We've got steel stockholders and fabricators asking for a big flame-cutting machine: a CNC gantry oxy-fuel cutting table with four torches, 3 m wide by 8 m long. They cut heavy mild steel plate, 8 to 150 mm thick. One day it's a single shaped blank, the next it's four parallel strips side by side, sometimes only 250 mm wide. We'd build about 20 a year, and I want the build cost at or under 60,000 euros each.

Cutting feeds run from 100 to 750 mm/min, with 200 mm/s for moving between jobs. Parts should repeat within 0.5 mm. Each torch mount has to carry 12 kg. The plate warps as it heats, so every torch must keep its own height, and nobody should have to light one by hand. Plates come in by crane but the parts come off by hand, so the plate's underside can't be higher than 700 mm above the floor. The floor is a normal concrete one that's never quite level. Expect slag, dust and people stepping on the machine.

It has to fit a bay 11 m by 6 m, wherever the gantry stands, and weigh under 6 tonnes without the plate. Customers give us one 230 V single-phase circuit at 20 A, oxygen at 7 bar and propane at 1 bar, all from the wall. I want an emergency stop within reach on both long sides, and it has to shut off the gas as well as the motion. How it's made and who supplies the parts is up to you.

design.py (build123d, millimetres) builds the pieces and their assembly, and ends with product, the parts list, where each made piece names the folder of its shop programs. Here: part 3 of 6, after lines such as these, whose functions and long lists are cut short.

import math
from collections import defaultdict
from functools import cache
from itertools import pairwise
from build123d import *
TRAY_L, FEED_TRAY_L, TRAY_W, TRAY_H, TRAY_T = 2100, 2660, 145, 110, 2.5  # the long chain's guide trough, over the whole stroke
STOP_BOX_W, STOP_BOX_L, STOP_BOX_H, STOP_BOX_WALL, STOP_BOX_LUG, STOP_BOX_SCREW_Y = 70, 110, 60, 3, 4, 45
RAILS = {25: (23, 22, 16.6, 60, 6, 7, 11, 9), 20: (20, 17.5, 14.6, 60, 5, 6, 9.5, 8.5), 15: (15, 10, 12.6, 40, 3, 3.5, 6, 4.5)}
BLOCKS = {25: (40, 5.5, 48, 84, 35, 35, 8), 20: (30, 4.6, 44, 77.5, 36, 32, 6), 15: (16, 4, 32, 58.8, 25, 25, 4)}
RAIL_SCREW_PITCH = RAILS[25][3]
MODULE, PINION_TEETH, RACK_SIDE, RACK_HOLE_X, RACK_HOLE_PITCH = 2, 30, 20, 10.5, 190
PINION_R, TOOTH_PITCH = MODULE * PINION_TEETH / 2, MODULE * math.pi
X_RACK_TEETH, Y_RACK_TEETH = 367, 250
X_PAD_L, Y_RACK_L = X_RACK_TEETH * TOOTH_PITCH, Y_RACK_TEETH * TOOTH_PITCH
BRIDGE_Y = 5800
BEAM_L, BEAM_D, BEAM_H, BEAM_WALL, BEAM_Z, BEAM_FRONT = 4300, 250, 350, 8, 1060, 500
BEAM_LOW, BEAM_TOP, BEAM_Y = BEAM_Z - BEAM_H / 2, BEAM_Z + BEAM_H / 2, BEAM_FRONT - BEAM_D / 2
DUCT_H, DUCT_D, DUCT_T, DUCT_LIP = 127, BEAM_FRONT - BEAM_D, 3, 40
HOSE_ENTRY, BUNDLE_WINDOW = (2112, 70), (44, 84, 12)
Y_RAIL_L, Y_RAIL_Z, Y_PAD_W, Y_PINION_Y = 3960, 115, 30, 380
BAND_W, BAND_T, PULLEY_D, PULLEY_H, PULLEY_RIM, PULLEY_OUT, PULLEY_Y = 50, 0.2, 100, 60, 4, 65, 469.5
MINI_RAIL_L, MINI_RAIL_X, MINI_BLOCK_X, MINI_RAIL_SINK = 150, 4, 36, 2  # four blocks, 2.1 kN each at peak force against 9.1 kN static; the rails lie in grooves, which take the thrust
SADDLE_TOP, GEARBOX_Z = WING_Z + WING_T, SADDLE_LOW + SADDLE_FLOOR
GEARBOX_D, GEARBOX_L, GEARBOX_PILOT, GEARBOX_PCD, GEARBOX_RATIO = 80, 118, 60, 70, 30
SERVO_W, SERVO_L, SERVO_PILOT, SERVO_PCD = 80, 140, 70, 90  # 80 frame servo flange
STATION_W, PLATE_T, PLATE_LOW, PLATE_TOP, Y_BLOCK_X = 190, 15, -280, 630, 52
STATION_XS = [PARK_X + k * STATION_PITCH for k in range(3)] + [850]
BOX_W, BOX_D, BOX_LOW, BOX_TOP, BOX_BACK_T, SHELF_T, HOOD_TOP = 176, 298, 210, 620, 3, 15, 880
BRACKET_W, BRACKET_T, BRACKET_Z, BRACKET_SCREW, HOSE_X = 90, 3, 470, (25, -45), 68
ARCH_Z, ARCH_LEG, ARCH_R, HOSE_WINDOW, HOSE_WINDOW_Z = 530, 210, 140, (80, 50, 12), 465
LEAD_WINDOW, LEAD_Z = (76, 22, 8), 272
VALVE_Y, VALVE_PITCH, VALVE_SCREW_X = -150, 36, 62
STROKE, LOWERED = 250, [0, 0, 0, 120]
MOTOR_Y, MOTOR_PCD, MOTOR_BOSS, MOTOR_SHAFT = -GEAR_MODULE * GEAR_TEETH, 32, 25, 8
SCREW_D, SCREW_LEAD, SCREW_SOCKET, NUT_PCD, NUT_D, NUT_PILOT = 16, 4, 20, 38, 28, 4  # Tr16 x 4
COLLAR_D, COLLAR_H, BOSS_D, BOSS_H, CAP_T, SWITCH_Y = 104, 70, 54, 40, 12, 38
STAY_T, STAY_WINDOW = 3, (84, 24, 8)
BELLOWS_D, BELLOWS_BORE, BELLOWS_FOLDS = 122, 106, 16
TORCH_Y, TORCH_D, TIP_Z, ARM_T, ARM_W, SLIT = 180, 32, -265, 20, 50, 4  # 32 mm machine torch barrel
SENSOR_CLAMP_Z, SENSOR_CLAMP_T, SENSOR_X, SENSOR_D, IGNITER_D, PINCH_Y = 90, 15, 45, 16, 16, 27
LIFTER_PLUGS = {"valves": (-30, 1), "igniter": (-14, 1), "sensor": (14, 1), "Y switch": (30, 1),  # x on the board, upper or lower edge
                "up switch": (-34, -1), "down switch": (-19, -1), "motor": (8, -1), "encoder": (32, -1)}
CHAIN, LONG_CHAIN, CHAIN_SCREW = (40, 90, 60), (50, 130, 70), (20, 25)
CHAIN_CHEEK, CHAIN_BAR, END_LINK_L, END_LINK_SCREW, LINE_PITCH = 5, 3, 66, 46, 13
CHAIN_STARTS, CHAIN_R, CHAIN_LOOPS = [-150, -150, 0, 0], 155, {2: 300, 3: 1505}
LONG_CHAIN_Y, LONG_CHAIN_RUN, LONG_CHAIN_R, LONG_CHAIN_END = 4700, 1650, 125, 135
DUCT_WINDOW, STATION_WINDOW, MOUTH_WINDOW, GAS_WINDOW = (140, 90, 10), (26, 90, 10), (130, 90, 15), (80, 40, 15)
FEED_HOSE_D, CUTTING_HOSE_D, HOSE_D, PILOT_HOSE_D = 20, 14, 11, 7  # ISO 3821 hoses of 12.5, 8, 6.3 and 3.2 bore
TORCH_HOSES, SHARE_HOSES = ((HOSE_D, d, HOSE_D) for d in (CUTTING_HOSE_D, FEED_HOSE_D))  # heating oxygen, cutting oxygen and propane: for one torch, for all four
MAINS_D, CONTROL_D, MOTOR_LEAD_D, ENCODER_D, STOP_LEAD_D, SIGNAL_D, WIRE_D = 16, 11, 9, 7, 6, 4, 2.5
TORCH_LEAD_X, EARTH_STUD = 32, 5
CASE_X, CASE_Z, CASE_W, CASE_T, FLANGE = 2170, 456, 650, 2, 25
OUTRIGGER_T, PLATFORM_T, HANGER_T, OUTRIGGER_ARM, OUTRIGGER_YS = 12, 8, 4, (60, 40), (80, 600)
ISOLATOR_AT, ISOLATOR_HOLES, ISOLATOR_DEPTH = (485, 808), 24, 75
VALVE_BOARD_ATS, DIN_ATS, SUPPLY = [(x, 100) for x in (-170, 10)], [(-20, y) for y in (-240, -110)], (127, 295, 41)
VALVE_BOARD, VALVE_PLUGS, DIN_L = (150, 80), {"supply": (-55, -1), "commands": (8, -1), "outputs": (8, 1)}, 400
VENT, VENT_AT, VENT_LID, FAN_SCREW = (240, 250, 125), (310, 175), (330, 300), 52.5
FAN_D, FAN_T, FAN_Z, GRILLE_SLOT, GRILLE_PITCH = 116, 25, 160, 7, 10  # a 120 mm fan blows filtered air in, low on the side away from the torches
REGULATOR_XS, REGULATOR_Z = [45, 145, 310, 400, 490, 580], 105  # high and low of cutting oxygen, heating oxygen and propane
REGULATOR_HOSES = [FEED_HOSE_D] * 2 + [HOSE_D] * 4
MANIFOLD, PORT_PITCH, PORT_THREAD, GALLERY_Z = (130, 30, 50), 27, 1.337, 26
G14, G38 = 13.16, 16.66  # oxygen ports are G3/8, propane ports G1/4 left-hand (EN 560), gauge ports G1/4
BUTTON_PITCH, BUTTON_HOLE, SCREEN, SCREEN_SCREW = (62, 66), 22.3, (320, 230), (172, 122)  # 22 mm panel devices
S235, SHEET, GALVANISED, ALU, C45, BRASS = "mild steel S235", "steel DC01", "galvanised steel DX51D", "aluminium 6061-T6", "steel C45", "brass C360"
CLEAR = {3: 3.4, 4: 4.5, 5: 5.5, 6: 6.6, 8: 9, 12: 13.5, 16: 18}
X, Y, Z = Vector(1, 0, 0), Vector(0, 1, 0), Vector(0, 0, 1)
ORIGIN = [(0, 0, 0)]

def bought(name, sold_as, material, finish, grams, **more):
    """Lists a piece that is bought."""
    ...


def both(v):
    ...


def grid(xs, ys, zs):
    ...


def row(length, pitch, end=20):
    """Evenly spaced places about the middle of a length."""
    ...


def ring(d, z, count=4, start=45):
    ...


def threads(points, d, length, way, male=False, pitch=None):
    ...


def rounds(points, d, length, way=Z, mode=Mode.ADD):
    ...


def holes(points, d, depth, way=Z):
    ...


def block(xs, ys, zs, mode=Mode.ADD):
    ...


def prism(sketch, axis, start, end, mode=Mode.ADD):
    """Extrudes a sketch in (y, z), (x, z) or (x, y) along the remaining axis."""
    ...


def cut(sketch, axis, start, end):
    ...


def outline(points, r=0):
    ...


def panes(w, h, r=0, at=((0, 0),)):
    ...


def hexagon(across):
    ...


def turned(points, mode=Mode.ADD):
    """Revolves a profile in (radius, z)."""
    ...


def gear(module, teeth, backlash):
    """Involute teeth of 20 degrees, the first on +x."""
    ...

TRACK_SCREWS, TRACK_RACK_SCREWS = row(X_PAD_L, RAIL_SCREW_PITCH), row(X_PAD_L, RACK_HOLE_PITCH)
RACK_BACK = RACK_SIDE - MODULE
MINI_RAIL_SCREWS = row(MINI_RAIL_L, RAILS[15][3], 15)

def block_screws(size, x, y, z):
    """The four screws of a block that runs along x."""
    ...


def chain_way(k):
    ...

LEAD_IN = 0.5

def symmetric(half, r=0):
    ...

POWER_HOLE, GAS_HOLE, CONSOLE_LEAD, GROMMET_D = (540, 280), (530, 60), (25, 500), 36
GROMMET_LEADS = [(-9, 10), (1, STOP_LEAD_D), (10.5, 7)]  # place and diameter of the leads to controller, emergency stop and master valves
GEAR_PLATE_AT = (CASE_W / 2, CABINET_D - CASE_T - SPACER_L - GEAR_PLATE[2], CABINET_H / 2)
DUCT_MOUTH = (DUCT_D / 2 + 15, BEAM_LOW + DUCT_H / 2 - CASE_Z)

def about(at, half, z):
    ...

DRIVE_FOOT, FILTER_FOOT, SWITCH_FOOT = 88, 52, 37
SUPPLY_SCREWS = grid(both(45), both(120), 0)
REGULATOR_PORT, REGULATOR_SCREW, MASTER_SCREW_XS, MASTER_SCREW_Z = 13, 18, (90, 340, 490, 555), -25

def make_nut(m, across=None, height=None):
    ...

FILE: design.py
# ---- Guides, racks and drives


def rail_section(size, play=0):
    w, h, waist = RAILS[size][:3]
    w, n = w / 2 + play, waist / 2 + play
    return symmetric([(w, -play), (w, h * 0.45), (n, h * 0.58), (n, h * 0.68), (w, h * 0.8), (w, h * 0.95 + play), (w - h * 0.05, h + play)])


def rail(size, length, screws):
    h, _, _, _, hole, head, sink = RAILS[size][1:]
    with BuildPart() as bar:
        prism(rail_section(size), X, *both(length / 2))
        with Locations(*grid(screws, 0, h)):
            CounterBoreHole(hole / 2, head / 2, sink, h)
    return bar.part


def guide_block(size):
    h, gap, w, length, _, _, deep = BLOCKS[size]
    with BuildPart() as carriage:
        block(both(0.34 * length), both(w / 2), (gap, h))
        block(both(length / 2), both(w / 2 - 0.7), (gap, h - 1))  # end caps and seals
        cut(rail_section(size, 0.05), X, *both(length))  # the balls that fill this gap are left out
        holes(block_screws(size, 0, 0, h), RAILS[size][4], deep, -Z)
    return carriage.part


def block_threads(size):
    return threads(block_screws(size, 0, 0, BLOCKS[size][0]), RAILS[size][4], BLOCKS[size][6], -Z)


TRACK_GUIDE, CROSS_GUIDE = "profile rail and carriage 25, standard, 2306 long, 26.5 kN", "profile rail and carriage 20, standard, 3960 long, 17.8 kN"
SADDLE_GUIDE = "profile rail and carriage miniature 15, long, 150 long, 6.37 kN"
CROSS_SCREWS = [m + x for m in both(Y_RAIL_L / 4) for x in row(Y_RAIL_L / 2, RAIL_SCREW_PITCH)]


@bought("Track rail", TRACK_GUIDE, "bearing steel", "ground steel", 7400)
def make_track_rail():
    return rail(25, X_PAD_L - 0.1, TRACK_SCREWS)


@bought("Track block", TRACK_GUIDE, "bearing steel", "ground steel", 510, threads=block_threads(25))
def make_track_block():
    return guide_block(25)


@bought("Cross rail", CROSS_GUIDE, "bearing steel", "ground steel", 8750)
def make_cross_rail():
    return rail(20, Y_RAIL_L, CROSS_SCREWS)


@bought("Cross block", CROSS_GUIDE, "bearing steel", "ground steel", 300, threads=block_threads(20))
def make_cross_block():
    return guide_block(20)


@bought("Saddle rail", SADDLE_GUIDE, "bearing steel", "ground steel", 159)
def make_saddle_rail():
    return rail(15, MINI_RAIL_L, MINI_RAIL_SCREWS)


@bought("Saddle block", SADDLE_GUIDE, "bearing steel", "ground steel", 92, threads=block_threads(15))
def make_saddle_block():
    return guide_block(15)


RACK_SET, RACK_SINK = "rack and pinion set, module 2, 20 x 20, 30 teeth, hardened, grade 7", 7


def rack(teeth):
    """Along y, the teeth toward -x, the pitch line on x = 0; both ends lie in the middle of a gap."""
    length, slope, back = teeth * TOOTH_PITCH, math.tan(math.radians(20)), RACK_BACK
    flank = [(1.25 * MODULE, -TOOTH_PITCH / 4 - 1.25 * MODULE * slope), (-MODULE, MODULE * slope - TOOTH_PITCH / 4)]
    tooth = flank + [(x, -y) for x, y in flank[::-1]]
    edge = [(x, y + (k + 0.5) * TOOTH_PITCH - length / 2) for k in range(teeth) for x, y in tooth]
    end = length / 2 - 0.1
    with BuildPart() as bar:
        prism(outline([(back, -end), (flank[0][0], -end), *edge, (flank[0][0], end), (back, end)]), Z, 0, RACK_SIDE)
        with Locations(*grid(RACK_HOLE_X, row(length, RACK_HOLE_PITCH), RACK_SIDE)):
            CounterBoreHole(3.5, 5.5, RACK_SINK, RACK_SIDE)
    return bar.part


@bought("Track rack", RACK_SET, C45, "blackened steel", 6400)
def make_track_rack():
    return rack(X_RACK_TEETH)


@bought("Cross rack", RACK_SET, C45, "blackened steel", 4350)
def make_cross_rack():
    return rack(Y_RACK_TEETH)


OUTPUT_D, OUTPUT_END, OUTPUT_SHOULDER, KEY = 20, 2.5, 38, (6, 25)  # key DIN 6885


@bought("Pinion", RACK_SET, "case-hardening steel 16MnCr5", "blackened steel", 480)
def make_pinion():
    with BuildPart() as pinion:
        prism(gear(MODULE, PINION_TEETH, 0.1), Z, 2, RACK_SIDE)
        rounds([(0, 0, RACK_SIDE)], 2 * OUTPUT_D, OUTPUT_SHOULDER - RACK_SIDE)
        holes(ORIGIN, OUTPUT_D, OUTPUT_SHOULDER)
        block((0, 12.8), both(KEY[0] / 2), (0, OUTPUT_SHOULDER), Mode.SUBTRACT)
    return pinion.part


@bought("Pinion key", "feather key 6 x 6 x 25, round ends", C45, "steel", 6.7)
def make_pinion_key():
    with BuildPart() as key:
        with BuildSketch(Plane.YZ.offset(OUTPUT_D / 2 - 3.5)):
            with Locations((0, RACK_SIDE)):
                SlotOverall(KEY[1], KEY[0], rotation=90)
        extrude(amount=KEY[0])
    return key.part


GEARBOX, SERVO = "planetary gearbox 80, 30:1, 110 N m, 5 arcmin", "AC servo motor 80, 750 W, 230 V, 2.4 N m, 3000 rpm, with 17-bit encoder"
SERVO_Z = GEARBOX_Z + GEARBOX_L
SERVO_PLUGS = grid(0, both(18), SERVO_Z + SERVO_L)
PLUG_L, HUB_SCREW = 22, (15, 5, SERVO_Z - 19)


@bought("Gearbox housing", GEARBOX, "steel", "blackened steel", 2300, threads=threads(ring(GEARBOX_PCD, GEARBOX_Z), 6, 10, Z) + threads(ring(SERVO_PCD, SERVO_Z), 6, 12, -Z))
def make_gearbox_housing():
    with BuildPart() as housing:
        rounds([(0, 0, GEARBOX_Z)], GEARBOX_D, GEARBOX_L - 30)
        rounds([(0, 0, GEARBOX_Z)], GEARBOX_PILOT - 0.03, 3, -Z)
        prism(panes(SERVO_W, SERVO_W, 6), Z, SERVO_Z - 30, SERVO_Z)
        holes(ORIGIN, 25.1, GEARBOX_Z + 40)
        holes([(0, 0, GEARBOX_Z + 30)], 50.1, 10)
        holes([(0, 0, SERVO_Z)], 46.1, GEARBOX_L - 40, -Z)
        holes([HUB_SCREW], 10, SERVO_W, Y)  # the key reaches the clamping hub
        holes([(0, 0, SERVO_Z)], SERVO_PILOT, 4, -Z)
        holes(ring(GEARBOX_PCD, GEARBOX_Z), 6, 10)
        holes(ring(SERVO_PCD, SERVO_Z), 6, 12, -Z)
    return housing.part


@bought("Gearbox output", GEARBOX, "steel", "steel", 450, threads=threads([(0, 0, OUTPUT_END)], 8, 19, Z))
def make_gearbox_output():
    with BuildPart() as shaft:
        rounds([(0, 0, OUTPUT_END)], OUTPUT_D, OUTPUT_SHOULDER)
        rounds([(0, 0, OUTPUT_SHOULDER)], 25, 40)
        rounds([(0, 0, GEARBOX_Z + 30.05)], 50, 9.9)  # the planet carrier
        add(make_pinion_key(), mode=Mode.SUBTRACT)
        holes([(0, 0, OUTPUT_END)], 8, 19)
    return shaft.part


@bought("Gearbox input", GEARBOX, "steel", "steel", 250, threads=threads([(HUB_SCREW[0], -1, HUB_SCREW[2])], 5, 14, -Y))
def make_gearbox_input():
    with BuildPart() as hub:
        rounds([(0, 0, GEARBOX_Z + 40.5)], 46, GEARBOX_L - 48)
        holes([(0, 0, SERVO_Z)], 19, 36, -Z)
        block((0, 23), both(1), (SERVO_Z - 36, SERVO_Z), Mode.SUBTRACT)
        holes([HUB_SCREW], 9.5, 20, Y)
        holes([HUB_SCREW], CLEAR[5], HUB_SCREW[1], -Y)
        holes([HUB_SCREW], 5, 30, -Y)
    return hub.part

@bought("Servo motor", SERVO, "aluminium", "black paint", 2200)
def make_servo_motor():
    with BuildPart() as motor:
        prism(panes(SERVO_W, SERVO_W, 6), Z, SERVO_Z, SERVO_Z + SERVO_L)
        rounds([(0, 0, SERVO_Z)], SERVO_PILOT - 0.03, 3, -Z)
        holes(ring(SERVO_PCD + 16, SERVO_Z + 10), 30, SERVO_L)
        holes(ring(SERVO_PCD, SERVO_Z), CLEAR[6], 10)
        holes(ORIGIN, 19.1, SERVO_Z + 110)
        holes([(0, 0, SERVO_Z + 20)], 45, 70)
        rounds(SERVO_PLUGS, 20, PLUG_L)
    return motor.part


@bought("Servo rotor", SERVO, "steel", "steel", 700)
def make_servo_rotor():
    with BuildPart() as rotor:
        rounds([(0, 0, SERVO_Z - 35)], 19, 144)
        rounds([(0, 0, SERVO_Z + 20.05)], 44, 69.9)
    return rotor.part


LIFT_MOTOR, LEAD_SCREW = "DC gear motor, planetary, 42 round, 24 V 2.8 A, 420 rpm, 0.8 N m, with two-channel Hall encoder", "lead screw Tr16 x 4, 545 long, end tapped M8, with bronze flange nut"
LIFT_MOTOR_L, LEAD_SCREW_L, NUT_FLANGE = 125, 545, 12


@bought("Lift motor", LIFT_MOTOR, "steel and zinc", "zinc steel", 660, threads=threads(ring(MOTOR_PCD, 0), 4, 8, Z))
def make_lift_motor():
    with BuildPart() as motor:
        turned([(0, -2.5), (MOTOR_BOSS / 2, -2.5), (MOTOR_BOSS / 2, 0), (21, 0), (21, 41.5), (20.5, 41.5), (20.5, LIFT_MOTOR_L), (0, LIFT_MOTOR_L)])
        rounds(grid(both(14), 0, LIFT_MOTOR_L), 4, 6)  # terminals
        rounds([(0, 0, LIFT_MOTOR_L)], 9, 6)  # the encoder's plug
        holes([(0, 0, -2.5)], MOTOR_SHAFT + 0.05, 22.5)
        holes([(0, 0, 15)], 20.1, 5)
        holes(ring(MOTOR_PCD, 0), 4, 8)
    return motor.part


@bought("Lift motor shaft", LIFT_MOTOR, C45, "steel", 12)
def make_lift_motor_shaft():
    with BuildPart() as shaft:
        rounds([(0, 0, -22)], MOTOR_SHAFT, 40)
        rounds([(0, 0, 15.05)], 20, 4.9)
        block((MOTOR_SHAFT / 2 - 1, MOTOR_SHAFT), both(MOTOR_SHAFT), (-22, -6), Mode.SUBTRACT)
    return shaft.part


@bought("Lead screw", LEAD_SCREW, C45, "steel", 690, threads=threads(ORIGIN, 8, 20, Z))
def make_lead_screw():
    with BuildPart() as screw:
        rounds(ORIGIN, SCREW_D, LEAD_SCREW_L)  # the thread is drawn plain
        holes(ORIGIN, 8, 20)
    return screw.part


@bought("Lead screw nut", LEAD_SCREW, "bronze", "bronze", 250)
def make_lead_screw_nut():
    with BuildPart() as nut:
        rounds(ORIGIN, 48, NUT_FLANGE)
        rounds([(0, 0, LEAD_IN - NUT_PILOT)], NUT_D - 0.03, 44)
        holes([(0, 0, LEAD_IN - NUT_PILOT)], SCREW_D + 0.1, 44)
        holes(ring(NUT_PCD, 0, 6, 0), CLEAR[5], NUT_FLANGE)
    return nut.part


PULLEY_X = BEAM_L / 2 + PULLEY_OUT


@bought("Steel band", "steel belt 50 x 0.2, stainless 301, 9175 long, sold open, with its end joint", "stainless spring steel 301", "stainless steel", 725, flexible=True)
def make_steel_band():
    """It is threaded through the beam and joined at the master's jaw, so the joint never meets a pulley; drawn endless"""
    with BuildPart() as band:
        with BuildSketch():
            SlotCenterToCenter(2 * PULLEY_X, PULLEY_D + 2 * BAND_T)
            SlotCenterToCenter(2 * PULLEY_X, PULLEY_D, mode=Mode.SUBTRACT)
        extrude(amount=BAND_W / 2, both=True)
    return band.part


SWITCH_L, SWITCH_TAIL = 70, 78


@bought("Limit switch", "inductive proximity switch M12 x 1, flush, 24 V, NPN, normally closed, 4 mm on steel and aluminium alike, with plug", "brass", "nickel", 30, threads=threads(ORIGIN, 12, SWITCH_L, Z, True, 1))
def make_limit_switch():
    with BuildPart() as switch:
        rounds(ORIGIN, 12, SWITCH_L)
        rounds(ORIGIN, 8, SWITCH_TAIL)
    return switch.part


# ---- Bellows and cable chains


def bellows(length):
    step, inner, outer, cloth = length / BELLOWS_FOLDS / 2, BELLOWS_BORE / 2, BELLOWS_D / 2, 2
    folds = [(outer if k % 2 else inner + cloth, k * step) for k in range(2 * BELLOWS_FOLDS + 1)]
    with BuildPart() as sleeve:
        turned(folds + [(r - cloth - 2, z) for r, z in folds[::-1]])
    return sleeve.part


BELLOWS = {"Closed bellows": BOSS_H, "Open bellows": BOSS_H + STROKE, "Working lower bellows": BOSS_H + LOWERED[3], "Working upper bellows": BOSS_H + STROKE - LOWERED[3]}
for name in BELLOWS:
    bought(name, "round bellows 122 x 102, 40 to 290 long, coated glass fabric", "fabric", "black rubber", 120)


@cache
def make_bellows(name):
    return bellows(BELLOWS[name])


def walk(moves, distance):
    """Place and heading in (x, z) after a distance along moves of (length, turn in radians)."""
    at, heading = Vector(), 0
    for length, turn in moves:
        step = min(length, distance)
        bend = turn * step / length
        chord = 2 * length / turn * math.sin(bend / 2) if turn else step
        at += Vector(math.cos(heading + bend / 2), math.sin(heading + bend / 2)) * chord
        heading, distance = heading + bend, distance - step
    return at, Vector(math.cos(heading), math.sin(heading))


def cross_chain_moves(k):
    """From the duct's middle round the loop to station k; the upper runs of the two right-hand chains sag."""
    rise = BEAM_Z + BRACKET_Z - BEAM_LOW - DUCT_H
    end = chain_way(k) * (STATION_XS[k] - CHAIN_STARTS[k]) + END_LINK_SCREW
    if k not in CHAIN_LOOPS:
        return [(end, 0), (math.pi * rise / 2, math.pi)]
    run, lift = CHAIN_LOOPS[k] - end, rise - 2 * CHAIN_R
    slope = math.atan2(lift, run)
    return [(CHAIN_LOOPS[k], 0), (CHAIN_R * (math.pi - slope), math.pi - slope), (math.hypot(run, lift), 0), (CHAIN_R * slope, slope)]


ORDINALS = ["First", "Second", "Third", "Fourth"]
CHAINS = {f"{ORDINALS[k]} cable chain": (CHAIN, cross_chain_moves(k)) for k in range(4)}
CHAINS["Long cable chain"] = (LONG_CHAIN, [(LONG_CHAIN_RUN, 0), (math.pi * LONG_CHAIN_R, math.pi), (LONG_CHAIN_RUN + BRIDGE_Y + LONG_CHAIN_END - LONG_CHAIN_Y, 0)])
CHAINS["Hose arch"] = (CHAIN, [(ARCH_LEG, 0), (math.pi * ARCH_R, math.pi), (CHAIN[2], 0)])
for name, (size, moves) in CHAINS.items():
    length = round(sum(m[0] for m in moves))
    bought(name, f"cable chain {size[0]} x {size[1]}, {length} long, with its fixed end link", "PA6-GF30", "#252628 plastic", round(length * size[0] * size[1] / 2800))


@cache
def make_chain(name):
    (height, width, pitch), moves = CHAINS[name]
    h, w, total = height / 2, width / 2, sum(m[0] for m in moves)
    count, gap = round(total / pitch), 0.32 * h
    pivots = [walk(moves, total * k / count) for k in range(count + 1)]
    edges, bars = {1: [], -1: []}, []
    for k, ((a, _), (b, heading)) in enumerate(pairwise(pivots)):
        along = (b - a).normalized()
        for side in both(1):
            out = Z.cross(along) * side
            edges[side] += [a + along * gap + out * h, b - along * gap + out * h, b + Z.cross(heading) * side * (h - 6)]
            if k or side < 0:  # the first link has one bar, by which it is screwed down
                start, end = a + along * 10, b - along * 10
                bars.append(outline([(p.X, p.Y) for p in (start + out * h, end + out * h, end + out * (h - CHAIN_BAR), start + out * (h - CHAIN_BAR))]))
    cheek = outline([(p.X, p.Y) for p in edges[-1] + edges[1][::-1]])
    with BuildPart() as chain:
        prism(cheek, Y, -w, CHAIN_CHEEK - w)
        prism(cheek, Y, w - CHAIN_CHEEK, w)
        prism(Sketch([bar.face() for bar in bars]), Y, *both(w - CHAIN_CHEEK))
        holes(grid(CHAIN_SCREW[0], both(CHAIN_SCREW[1]), -h), CLEAR[5], CHAIN_BAR)
    return chain.part


def end_link(height, width):
    with BuildPart() as link:
        block((-END_LINK_L, 0), both(width / 2), both(height / 2))
        block((-END_LINK_L, 0), both(width / 2 - CHAIN_CHEEK), (CHAIN_BAR - height / 2, height), Mode.SUBTRACT)
        holes(grid(-END_LINK_SCREW, both(CHAIN_SCREW[1]), -height / 2), CLEAR[5], CHAIN_BAR)
    return link.part


@bought("Chain end link", "moving end link for cable chain 40 x 90", "zinc steel", "zinc steel", 140)
def make_chain_end_link():
    return end_link(*CHAIN[:2])


@bought("Long chain end link", "moving end link for cable chain 50 x 130", "zinc steel", "zinc steel", 220)
def make_long_chain_end_link():
    return end_link(*LONG_CHAIN[:2])


# ---- Gas train

BARB_L, TORCH_L = 25, 420
TORCH_PORTS = grid((-18, 0, 18), 0, TORCH_L)
BARBS = {PILOT_HOSE_D: (4, 2), HOSE_D: (7, 4.5), CUTTING_HOSE_D: (9, 6.5), FEED_HOSE_D: (13, 10)}  # for each hose: outside, bore
PILOT_TAP, PILOT_BARB_L = (22, 9, 280), 15


def barbs(points, way, hoses):
    for point, hose in zip(points, hoses):
        rounds([point], BARBS[hose][0] + 2, 8, way)
        rounds([point], BARBS[hose][0], BARB_L, way)
        holes([point], BARBS[hose][1], BARB_L, way)


@bought("Torch", "oxy-propane machine cutting torch, barrel 32, with three needle valves, flashback arrestors and a pilot gas outlet", "brass", "#8a7448 brass", 1500, threads=threads([(0, 0, 35)], 16, 12, Z, False, 1.5))
def make_torch():
    valves = [Vector(p) - Z * 100 for p in TORCH_PORTS]
    with BuildPart() as torch:
        prism(hexagon(26), Z, 35, 55)
        rounds([(0, 0, 55)], TORCH_D - 0.04, 240)
        prism(panes(56, 34, 8), Z, 295, 330)
        rounds(valves, 17, 100 - BARB_L)
        barbs([Vector(p) - Z * BARB_L for p in TORCH_PORTS], Z, TORCH_HOSES)
        rounds([PILOT_TAP], BARBS[PILOT_HOSE_D][0], PILOT_BARB_L)
        for way, reach in ((X, 38), (-X, 38), (Y, 30)):
            rounds([(0, 0, 312)], 10, reach, way)
            rounds([way * reach + Z * 312], 24, 12, way)
        holes([(0, 0, 35)], 16, 12)
        holes(ORIGIN, BARBS[CUTTING_HOSE_D][1], TORCH_L)
        holes(TORCH_PORTS[::2], BARBS[HOSE_D][1], 100, -Z)  # the mixer and the heating gas's way to the nozzle are left out
    return torch.part


@bought("Nozzle", "two-piece propane cutting nozzle for 100 to 150 mm plate", "copper", "copper", 60, threads=threads([(0, 0, 35)], 16, 11, Z, True, 1.5))
def make_nozzle():
    with BuildPart() as nozzle:
        turned([(1.2, 0), (5, 0), (9.5, 18), (9.5, 35), (8, 35), (8, 46), (1.2, 46)])
    return nozzle.part


SENSOR_TOP = 170


@bought("Height sensor", "capacitive height sensor with ring electrode 60, 24 V", "stainless steel 304", "stainless steel", 180)
def make_height_sensor():
    with BuildPart() as sensor:
        turned([(21, 10), (30, 10), (30, 14), (21, 14)])
        block((-SENSOR_X - 3, -25), both(3), (10, 14))
        rounds([(-SENSOR_X, 0, 14)], 5, 50)
        rounds([(-SENSOR_X, 0, 60)], 24, 22)
        rounds([(-SENSOR_X, 0, SENSOR_TOP)], SENSOR_D, 100, -Z)
    return sensor.part


PILOT_INLET, IGNITER_PLUG = (0, 4, SENSOR_TOP + PILOT_BARB_L), -4.5


@bought("Igniter", "pilot burner with its own gas valve, coil and shrouded spark electrode, 24 V 11 W, shank 16", "stainless steel 304", "stainless steel", 220)
def make_igniter():
    """Its mouth stands 20 above the sensor's ring, out of the fire, and throws a flame through the ring at the nozzle's face"""
    mouth, aim = Vector(-8, 0, 37), Vector(-1, 0, -1.1).normalized()
    with BuildPart() as igniter:
        turned([(0, 44), (12, 44), (12, 85), (IGNITER_D / 2, 85), (IGNITER_D / 2, SENSOR_TOP), (0, SENSOR_TOP)])
        rounds([PILOT_INLET], BARBS[PILOT_HOSE_D][0], PILOT_BARB_L, -Z)
        rounds([mouth], 9, 18, -aim)
        holes([mouth], 7, 8, -aim)
    return igniter.part


VALVE_XS, VALVE_BODY = (-VALVE_PITCH, 0, VALVE_PITCH), 40


@bought("Station valve block", "block of three 2/2 gas solenoid valves, closed at rest, 24 V 8 W each, a lead to each coil, 10 bar, cleaned for oxygen, with a separate body for propane", "brass", "brass", 1700)
def make_station_valve_block():
    with BuildPart() as valves:
        block(both(VALVE_SCREW_X + 8), both(VALVE_BODY / 2), (0, 10))
        block(both(VALVE_SCREW_X - 8), both(VALVE_BODY / 2), (0, VALVE_BODY))
        prism(panes(30, 34, 5, [(x, 0) for x in VALVE_XS]), Z, VALVE_BODY, 2 * VALVE_BODY)
        for s in both(1):
            barbs(grid(VALVE_XS, s * VALVE_BODY / 2, 30), Y * s, TORCH_HOSES)
        holes(grid(both(VALVE_SCREW_X), 0, 0), CLEAR[5], 10)
    return valves.part


MASTER_INLETS = grid([x - REGULATOR_PORT for x in REGULATOR_XS], VALVE_BODY, 0)
MASTER_LOW, OXYGEN_BLOCK, FUEL_BLOCK = -35, (15, 410), (455, 590)
MASTER_OUTLETS = grid((350, 250, 520), VALVE_BODY / 2 + 5, MASTER_LOW)
MASTER_SCREWS = grid(MASTER_SCREW_XS, 0, MASTER_SCREW_Z)


def valve_rail(ends, inlets, outlets, screws):
    with BuildPart() as valves:
        block(ends, (0, VALVE_BODY), (MASTER_LOW, 15))
        prism(panes(30, 30, 5, [(x, VALVE_BODY / 2) for x, _, _ in MASTER_INLETS[inlets]]), Z, 15, 45)
        barbs(MASTER_INLETS[inlets], Y, REGULATOR_HOSES[inlets])
        barbs(MASTER_OUTLETS[outlets], -Z, SHARE_HOSES[outlets])
        holes(screws, 5, 12, Y)
    return valves.part


@bought("Master valve block", "rail of four 2/2 oxygen solenoid valves, two of 12 and two of 6 bore, with two outlets, closed at rest, 24 V 8 W each, 10 bar", "brass", "brass", 6000,
        threads=threads(MASTER_SCREWS[:2], 5, 12, Y))
def make_master_valve_block():
    return valve_rail(OXYGEN_BLOCK, slice(4), slice(2), MASTER_SCREWS[:2])


@bought("Fuel valve block", "rail of two 2/2 propane solenoid valves of 6 bore, with one outlet, closed at rest, 24 V 8 W each, 2 bar", "brass", "brass", 2300,
        threads=threads(MASTER_SCREWS[2:], 5, 12, Y))
def make_fuel_valve_block():
    return valve_rail(FUEL_BLOCK, slice(4, None), slice(2, None), MASTER_SCREWS[2:])


GAUGE_SEAT = (0, 28, 42)
REGULATOR_THREADS = threads(grid(0, 0, both(REGULATOR_SCREW)), 5, 10, Y) + threads([GAUGE_SEAT], G14, 12, -Z, False, PORT_THREAD)


def regulator(d, hose):
    with BuildPart() as body:
        rounds(ORIGIN, d, 48, Y)
        rounds(ORIGIN, d / 2, 80, Y)
        prism(panes(40, 40, 14), Y, 80, 112)
        rounds([GAUGE_SEAT], 20, 84, -Z)
        rounds([(0, GAUGE_SEAT[1], -42)], 16, 30, -Z)  # relief valve
        barbs(grid(both(REGULATOR_PORT), 0, 0), -Y, (hose, hose))
        holes([GAUGE_SEAT], G14, 12, -Z)
        holes(grid(0, 0, both(REGULATOR_SCREW)), 5, 10, Y)
    return body.part


@bought("Cutting regulator", "panel oxygen regulator, 0 to 10 bar, 100 m3/h, gauge port G1/4", "brass", "#8a7448 brass", 1200, threads=REGULATOR_THREADS)
def make_cutting_regulator():
    return regulator(72, FEED_HOSE_D)


@bought("Regulator", "panel oxygen regulator, 0 to 10 bar, 30 m3/h, gauge port G1/4", "brass", "#38342e paint", 650, threads=REGULATOR_THREADS)
def make_regulator():
    return regulator(56, HOSE_D)


@bought("Fuel regulator", "panel propane regulator, 0 to 1 bar, 5 m3/h, gauge port G1/4", "brass", "#38342e paint", 650, threads=REGULATOR_THREADS)
def make_fuel_regulator():
    return regulator(56, HOSE_D)


GAUGE_RISE, GAUGE_DIAL = 45, 13
for name, full_scale in (("Gauge", 16), ("Fuel gauge", 1.6)):
    sold_as = f"brass welding gauge 63, {full_scale} bar, oil-free, stem G1/4"
    bought(f"{name} case", sold_as, "brass", "brass", 115, threads=threads(ORIGIN, G14, 11, -Z, True, PORT_THREAD))
    bought(f"{name} dial", sold_as, "aluminium", "white paint", 4)


@cache
def make_gauge_case():
    with BuildPart() as case:
        rounds(ORIGIN, G14, 11, -Z)
        block(both(7), both(7), (0, 20))
        rounds([(0, -9.5, GAUGE_RISE)], 62, 27.5, Y)
        holes([(0, GAUGE_DIAL, GAUGE_RISE)], 57, 1, Y)
        holes([(0, GAUGE_DIAL, GAUGE_RISE)], 54, 5, Y)
    return case.part


@cache
def make_gauge_dial():
    with BuildPart() as dial:
        rounds([(0, GAUGE_DIAL, GAUGE_RISE)], 57, 1, Y)
        with BuildSketch(Plane.XZ.offset(-GAUGE_DIAL - 1)):
            with Locations((0, GAUGE_RISE)), PolarLocations(23, 17, -45, 270, endpoint=True):
                Rectangle(4, 0.8)
        extrude(amount=0.5, mode=Mode.SUBTRACT)
        prism(outline([(-2, GAUGE_RISE - 3), (3, GAUGE_RISE), (-10, GAUGE_RISE + 17)]), Y, GAUGE_DIAL + 1, GAUGE_DIAL + 2)
    return dial.part


STUB_L, INLET_VALVE_L = 9, 55
FITTINGS = {  # what it is, grams, port, hose, length of its body
    "Hose tail": ("hose barb fitting G3/8, hose 6 mm, straight, cleaned for oxygen", 30, G38, HOSE_D, 0),
    "Cutting hose tail": ("hose barb fitting G3/8, hose 8 mm, straight, cleaned for oxygen", 32, G38, CUTTING_HOSE_D, 0),
    "Feed hose tail": ("hose barb fitting G3/8, hose 12.5 mm, straight, cleaned for oxygen", 34, G38, FEED_HOSE_D, 0),
    "Oxygen inlet valve": ("oxygen non-return valve with sintered filter, ISO 5175, 100 m3/h, G3/8, hose 12.5 mm", 220, G38, FEED_HOSE_D, INLET_VALVE_L),
    "Fuel hose tail": ("hose barb fitting G1/4 left-hand, hose 6 mm, straight", 18, G14, HOSE_D, 0),
    "Fuel arrestor": ("propane flashback arrestor with non-return valve, ISO 5175, G1/4 left-hand, hose 6 mm", 130, G14, HOSE_D, INLET_VALVE_L),
    "Port plug": ("screw plug G1/4 left-hand", 20, G14, None, 0),
}
for name, (sold_as, grams, port, _, _) in FITTINGS.items():
    bought(name, f"{sold_as}, brass, with captive sealing ring", "brass", "brass", grams, threads=threads(ORIGIN, port, STUB_L, -Z, True, PORT_THREAD))


@cache
def make_fitting(name):
    port, hose, body = FITTINGS[name][2:]
    across = {G14: 17, G38: 22}[port]
    with BuildPart() as fitting:
        rounds(ORIGIN, port, STUB_L, -Z)
        prism(hexagon(across), Z, 0, 5)
        if body:
            rounds([(0, 0, 5)], across + 4, body)
        if hose:
            rounds(ORIGIN, BARBS[hose][0], body + BARB_L)
            holes([(0, 0, -STUB_L)], BARBS[hose][1], STUB_L + body + BARB_L)
    return fitting.part


# ---- Electrics


def footed_case(w, h, depth, reach):
    """A case on the mounting plate, with a foot above and below and a plug on its face."""
    with BuildPart() as case:
        prism(panes(w, h, 3), Z, 0, depth)
        block(both(w / 2 - 5), both(reach + 8), (0, 3))
        block(both(w / 4), both(h / 2 - 12), (depth, depth + 10))
        holes(grid(0, both(reach), 0), CLEAR[5], 3)
    return case.part


@bought("Servo drive", "AC servo drive 750 W, 230 V, 5 A, 15 A peak, with safe torque off", "aluminium", "grey plastic", 1500)
def make_servo_drive():
    return footed_case(65, 160, 160, DRIVE_FOOT)


@bought("Mains filter", "mains filter 250 V 20 A", "steel", "zinc steel", 350)
def make_mains_filter():
    return footed_case(58, 86, 45, FILTER_FOOT)


@bought("Power supply", "enclosed power supply 24 V 960 W, 40 A, 295 x 127 x 41", "aluminium", "aluminium", 1950, threads=threads(SUPPLY_SCREWS, 4, 5.5, Z))
def make_power_supply():
    w, h, depth = SUPPLY
    with BuildPart() as supply:
        block(both(w / 2), both(h / 2), (0, depth))
        block(both(w / 2), (-h / 2, 20 - h / 2), (18, depth), Mode.SUBTRACT)  # terminal row
        holes([(0, h / 4, depth)], 56, 2, -Z)
        holes(SUPPLY_SCREWS, 4, 5.5)
    return supply.part


@bought("DIN rail", "top-hat rail EN 60715 35 x 7.5, 400 long", "zinc steel", "zinc steel", 130)
def make_din_rail():
    with BuildPart() as bar:
        prism(symmetric([(13.5, 0), (13.5, 6.5), (17.5, 6.5), (17.5, 7.5), (12.5, 7.5), (12.5, 1)]), X, *both(DIN_L / 2))
        holes(grid(both(DIN_L / 2 - 15), 0, 0), CLEAR[5], 1)
    return bar.part


DIN_UNITS = {  # what it is, grams, width, height, depth, rail, places along it
    "Breaker": ("circuit breaker, 2 poles, C 20 A", 230, 36, 84, 72, 0, [155]),
    "Contactor": ("contactor 25 A, coil 24 V, with mirror contact", 380, 45, 78, 92, 0, [105]),
    "Safety relay": ("two-channel safety relay 24 V with manual reset", 190, 22.5, 100, 112, 0, [62]),
    "DC contactor": ("contactor, 32 A DC-3 at 24 V, coil 24 V, with mirror contact", 520, 45, 85, 100, 0, [20, -32]),
    "Bus module": ("fieldbus I/O module 24 V: 16 inputs, 32 outputs, 8 PWM outputs, 4 encoder and 4 analogue inputs", 450, 110, 100, 70, 0, [-118]),
    "Terminal row": ("row of 48 three-level terminal blocks, with feed, earth and ten fuse terminals", 1100, 350, 100, 70, 1, [0]),
}
for name, unit in DIN_UNITS.items():
    bought(name, unit[0], "PA6", "light grey plastic", unit[1])


@cache
def make_din_unit(name):
    w, h, depth = DIN_UNITS[name][2:5]
    with BuildPart() as unit:
        block(both(w / 2), both(h / 2), (3, depth))
        cut(symmetric([(16.9, 0), (16.9, 6.5), (17.5, 6.5), (17.5, 7.5)]), X, *both(w))
        cut(panes(24, 30, 0, [(y, depth) for y in both(h / 2)]), X, *both(w))
    return unit.part


@bought("Fan", "axial fan 120 x 120 x 25, 24 V 4 W, 135 m3/h", "PBT", "black plastic", 160)
def make_fan():
    with BuildPart() as fan:
        prism(panes(120, 120, 7), Z, -FAN_T, 0)
        holes(ORIGIN, FAN_D, FAN_T, -Z)
        rounds(ORIGIN, 42, 24, -Z)
        block(both(59), both(2), (-4, 0))
        block(both(2), both(59), (-4, 0))
        with Locations(*[Rot(0, 0, 360 * k / 7) * Pos(36, 0, -14) * Rot(35, 0, 0) for k in range(7)]):
            Box(38, 26, 1.2)
        holes(about((0, 0), FAN_SCREW, 0), 4.3, FAN_T, -Z)
    return fan.part


@bought("Air filter", "louvred filter cassette 150 x 150 x 25, IP54, with flame-retardant mat, for a 120 fan", "ABS", "black plastic", 140)
def make_air_filter():
    with BuildPart() as cassette:
        prism(panes(150, 150, 6), Z, -FAN_T, 0)
        holes(ORIGIN, FAN_D, FAN_T - 4, -Z)  # the mat that fills it is left out
        cut(panes(90, GRILLE_SLOT, 3, [(0, y) for y in row(FAN_D, GRILLE_PITCH, GRILLE_SLOT)]), Z, -FAN_T, 4 - FAN_T)
        holes(about((0, 0), FAN_SCREW, 0), 4.3, FAN_T, -Z)
    return cassette.part


ISOLATOR = "main switch 32 A, 2 poles, base-mounted, with shaft, interlocking door coupling and lockable front 64 x 64"
COUPLING_L, SWITCH_SHAFT, SHAFT_SOCKET = 32, 6, 12


@bought("Isolator front", ISOLATOR, "PA6", "#d8c9a0 plastic", 25)
def make_isolator_front():
    with BuildPart() as front:
        prism(panes(64, 64, 4), Z, 0, 6)
        holes(about((0, 0), ISOLATOR_HOLES, 0), CLEAR[4], 6)
        holes(ORIGIN, 12, 6)
    return front.part


@bought("Isolator knob", ISOLATOR, "PA6", "red plastic", 12)
def make_isolator_knob():
    with BuildPart() as knob:
        rounds([(0, 0, 6)], 44, 6)
        prism(panes(12, 50, 4), Z, 12, 32)
        rounds([(0, 0, 6)], 12, 20, -Z)
    return knob.part


@bought("Isolator coupling", ISOLATOR, "PA6", "grey plastic", 40, threads=threads(about((0, 0), ISOLATOR_HOLES, -CASE_T), 4, 10, -Z))
def make_isolator_coupling():
    """It lets go of the shaft, and so of the panel, only when the switch is off."""
    with BuildPart() as coupling:
        prism(panes(58, 58, 3), Z, -14, -CASE_T)
        rounds([(0, 0, -COUPLING_L)], 26, COUPLING_L - CASE_T)
        holes(about((0, 0), ISOLATOR_HOLES, -CASE_T), 4, 10, -Z)
        holes(ORIGIN, 12, 15, -Z)
        cut(panes(SWITCH_SHAFT + 0.2, SWITCH_SHAFT + 0.2), Z, -COUPLING_L, SHAFT_SOCKET - COUPLING_L)
    return coupling.part


@bought("Isolator", ISOLATOR, "PA6", "grey plastic", 260)
def make_isolator():
    with BuildPart() as switch:
        add(footed_case(58, 58, ISOLATOR_DEPTH, SWITCH_FOOT))
        prism(panes(SWITCH_SHAFT, SWITCH_SHAFT), Z, ISOLATOR_DEPTH, GEAR_PLATE_AT[1] - COUPLING_L + SHAFT_SOCKET)  # its steel shaft is drawn as part of it
    return switch.part


@bought("Cable gland", "nylon cable gland M25 x 1.5 for a 16 mm cord", "PA6", "black plastic", 17, threads=threads(ORIGIN, 25, 9, -Z, True, 1.5))
def make_cable_gland():
    with BuildPart() as gland:
        prism(hexagon(30), Z, 0, 5)
        turned([(0, -9), (12.5, -9), (12.5, 5), (14.5, 8), (14.5, 22), (10, 28), (0, 28)])
        holes([(0, 0, -9)], MAINS_D, 37)
    return gland.part


@bought("Gland nut", "hex lock nut M25x1.5, 30 across flats, 3.5 high", "brass", "nickel", 8, threads=threads(ORIGIN, 25, 3.5, Z, False, 1.5))
def make_gland_nut():
    return make_nut(25, 30, 3.5)


def grommet(leads):
    with BuildPart() as plug:
        rounds([(0, 0, -2)], GROMMET_D + 3, 2)
        rounds(ORIGIN, GROMMET_D + 0.4, CASE_T)  # its waist is tight in the hole
        rounds([(0, 0, CASE_T)], GROMMET_D + 6, 3)
        for x, d in leads:
            holes([(x, 0, -2)], d, CASE_T + 5)
    return plug.part


@bought("Grommet", "gas-tight EPDM multi-hole grommet that grips 3 leads, for a 36 hole in 2 mm sheet", "rubber", "black rubber", 9)
def make_grommet():
    return grommet(GROMMET_LEADS)


@bought("Console grommet", "gas-tight EPDM multi-hole grommet that grips 2 leads, for a 36 hole in 2 mm sheet", "rubber", "black rubber", 9)
def make_console_grommet():
    return grommet(GROMMET_LEADS[:2])


def duct_mouth(tier, column):
    """(y, z) of one of the leads that pass from the cabinet into the duct."""
    return 120 + 15 * column, BEAM_LOW + 66 + 16 * tier


MOUTH_LEADS = {(0, k): SIGNAL_D for k in range(4)} | {(0, 4): STOP_LEAD_D}  # X switches, emergency stop
MOUTH_LEADS |= {(1, 2 + k): CONTROL_D for k in range(4)} | {(2, k): (MOTOR_LEAD_D, ENCODER_D)[k % 2] for k in range(6)}
LINERS = {  # window, thickness of its wall, and (x, y, diameter) of the lines that it grips
    "Duct liner": (DUCT_WINDOW, DUCT_T, []),
    "Hose entry liner": (BUNDLE_WINDOW, DUCT_T, []),
    "Hose exit liner": (BUNDLE_WINDOW, CASE_T, []),
    "Feed liner": (GAS_WINDOW, CASE_T + PLATFORM_T, []),
    "Station liner": (STATION_WINDOW, BOX_BACK_T, []),
    "Carriage liner": (HOSE_WINDOW, PLATE_T, []),
    "Hose grip": (STAY_WINDOW, STAY_T, [(x, 0, d) for (x, _, _), d in zip(TORCH_PORTS, TORCH_HOSES)] + [(x, 0, SIGNAL_D) for x in both(TORCH_LEAD_X)]),
    "Cable entry": (MOUTH_WINDOW, CASE_T, [(duct_mouth(*at)[0] - DUCT_MOUTH[0], duct_mouth(*at)[1] - CASE_Z - DUCT_MOUTH[1], d) for at, d in MOUTH_LEADS.items()]),
    "Lifter seal": (LEAD_WINDOW, PLATE_T, [(0, 0, CONTROL_D)] + [(x, 0, SIGNAL_D) for x, edge in LIFTER_PLUGS.values() if edge > 0]),  # keeps leaked gas from motor and board
    "Tray liner": (GAS_WINDOW, TRAY_T, []),
}
for name, ((w, h, _), t, lines) in LINERS.items():
    sold_as = f"split EPDM multi-hole grommet that grips {len(lines)} lines" if lines else "EPDM grommet strip"
    bought(name, f"{sold_as}, for a window {w} x {h} in a wall of {t}", "rubber", "black rubber", round((w * h if lines else 8 * (w + h)) * (t + 3.5) / 850))


@cache
def make_liner(name):
    (w, h, r), t, lines = LINERS[name]
    with BuildPart() as liner:
        for lip, start, end in ((1, -1.5, 0), (0, 0, t), (4, t, t + 2)):
            prism(panes(w + 2 * lip, h + 2 * lip, r + lip), Z, start, end)
        for x, y, d in lines:
            holes([(x, y, -2)], d, t + 4)
        if not lines:
            cut(panes(w - 5, h - 5, r - 2.5), Z, -2, t + 2)
    return liner.part


LUG_T, LUG_BARREL = 1, (22, 0, 4)


@bought("Earth lug", "crimp ring terminal M5, 6 mm2, with serrated face", "copper", "tin", 3)
def make_earth_lug():
    with BuildPart() as lug:
        rounds(ORIGIN, 10, LUG_T)
        block((0, 12), both(2.5), (0, LUG_T))
        rounds([LUG_BARREL], 7, 13, -X)
        holes(ORIGIN, 5.3, LUG_T)
    return lug.part


PANEL_THREAD = threads(ORIGIN, 22, 14, -Z, True, 1.5)


def panel_device(head):
    with BuildPart() as device:
        turned([(0, -14), (11, -14), (11, 0), (14.75, 0), (14.75, 11), *head])
        block(both(5), both(9), (-48, -14))  # contact block
    return device.part


@bought("Push button", "flush panel push button for a 22 hole, 24 V, 1 NO", "PA6", "black plastic", 30, threads=PANEL_THREAD)
def make_push_button():
    return panel_device([(11.5, 11), (11.5, 13), (0, 13)])


@bought("Emergency stop", "latching mushroom emergency stop 40 for a 22 hole, 2 NC", "PA6", "red plastic", 55, threads=PANEL_THREAD)
def make_emergency_stop():
    return panel_device([(10, 11), (10, 20), (20, 20), (20, 33), (12, 39), (0, 39)])


@bought("Button nut", "hex lock nut M22x1.5, 26 across flats, 5 high", "PA6", "grey plastic", 3, threads=threads(ORIGIN, 22, 5, Z, False, 1.5))
def make_button_nut():
    return make_nut(22, 26, 5)


@bought("Stop box", "yellow enclosure 70 x 70 x 60 for one 22 mm panel device, open below, with two fixing lugs", "ABS", "#e0b020 plastic", 80)
def make_stop_box():
    with BuildPart() as box:
        prism(panes(STOP_BOX_W, STOP_BOX_L, 6), Z, 0, STOP_BOX_LUG)
        prism(panes(STOP_BOX_W, STOP_BOX_W, 6), Z, 0, STOP_BOX_H)
        cut(panes(STOP_BOX_W - 2 * STOP_BOX_WALL, STOP_BOX_W - 2 * STOP_BOX_WALL, 3), Z, 0, STOP_BOX_H - STOP_BOX_WALL)
        holes([(0, 0, STOP_BOX_H)], BUTTON_HOLE, STOP_BOX_WALL, -Z)
        holes(grid(0, both(STOP_BOX_SCREW_Y), 0), CLEAR[5], STOP_BOX_LUG)
    return box.part


CONTROLLER = "CNC cutting controller with 15 inch screen, 24 V 40 W"


@bought("Controller", CONTROLLER, "aluminium", "#55585a paint", 4200)
def make_controller():
    with BuildPart() as unit:
        prism(panes(SCREEN[0] + 44, SCREEN[1] + 34, 6), Z, 0, 8)
        prism(panes(*SCREEN, 3), Z, -50, 0)
        cut(panes(SCREEN[0] + 3, SCREEN[1] + 3), Z, 5, 8)
        holes(grid(*map(both, SCREEN_SCREW), 0), CLEAR[4], 8)
    return unit.part


@bought("Controller screen", CONTROLLER, "glass", "#8f9662 plastic", 380)
def make_controller_screen():
    with BuildPart() as screen:
        prism(panes(*SCREEN), Z, 5, 7)
    return screen.part


# ---- Where each copy goes, and in which order

PLACES, BODIES = defaultdict(list), defaultdict(list, frame=[])
JOINS, JOINTS, STOPS, COUPLES, SPRINGS, SLINGS, DRIVES, TOOLS, CABLES = ([] for _ in range(9))


def on(origin, up, x=None):
    """The place whose z points along up."""
    return Plane(origin, x_dir=x, z_dir=up).location
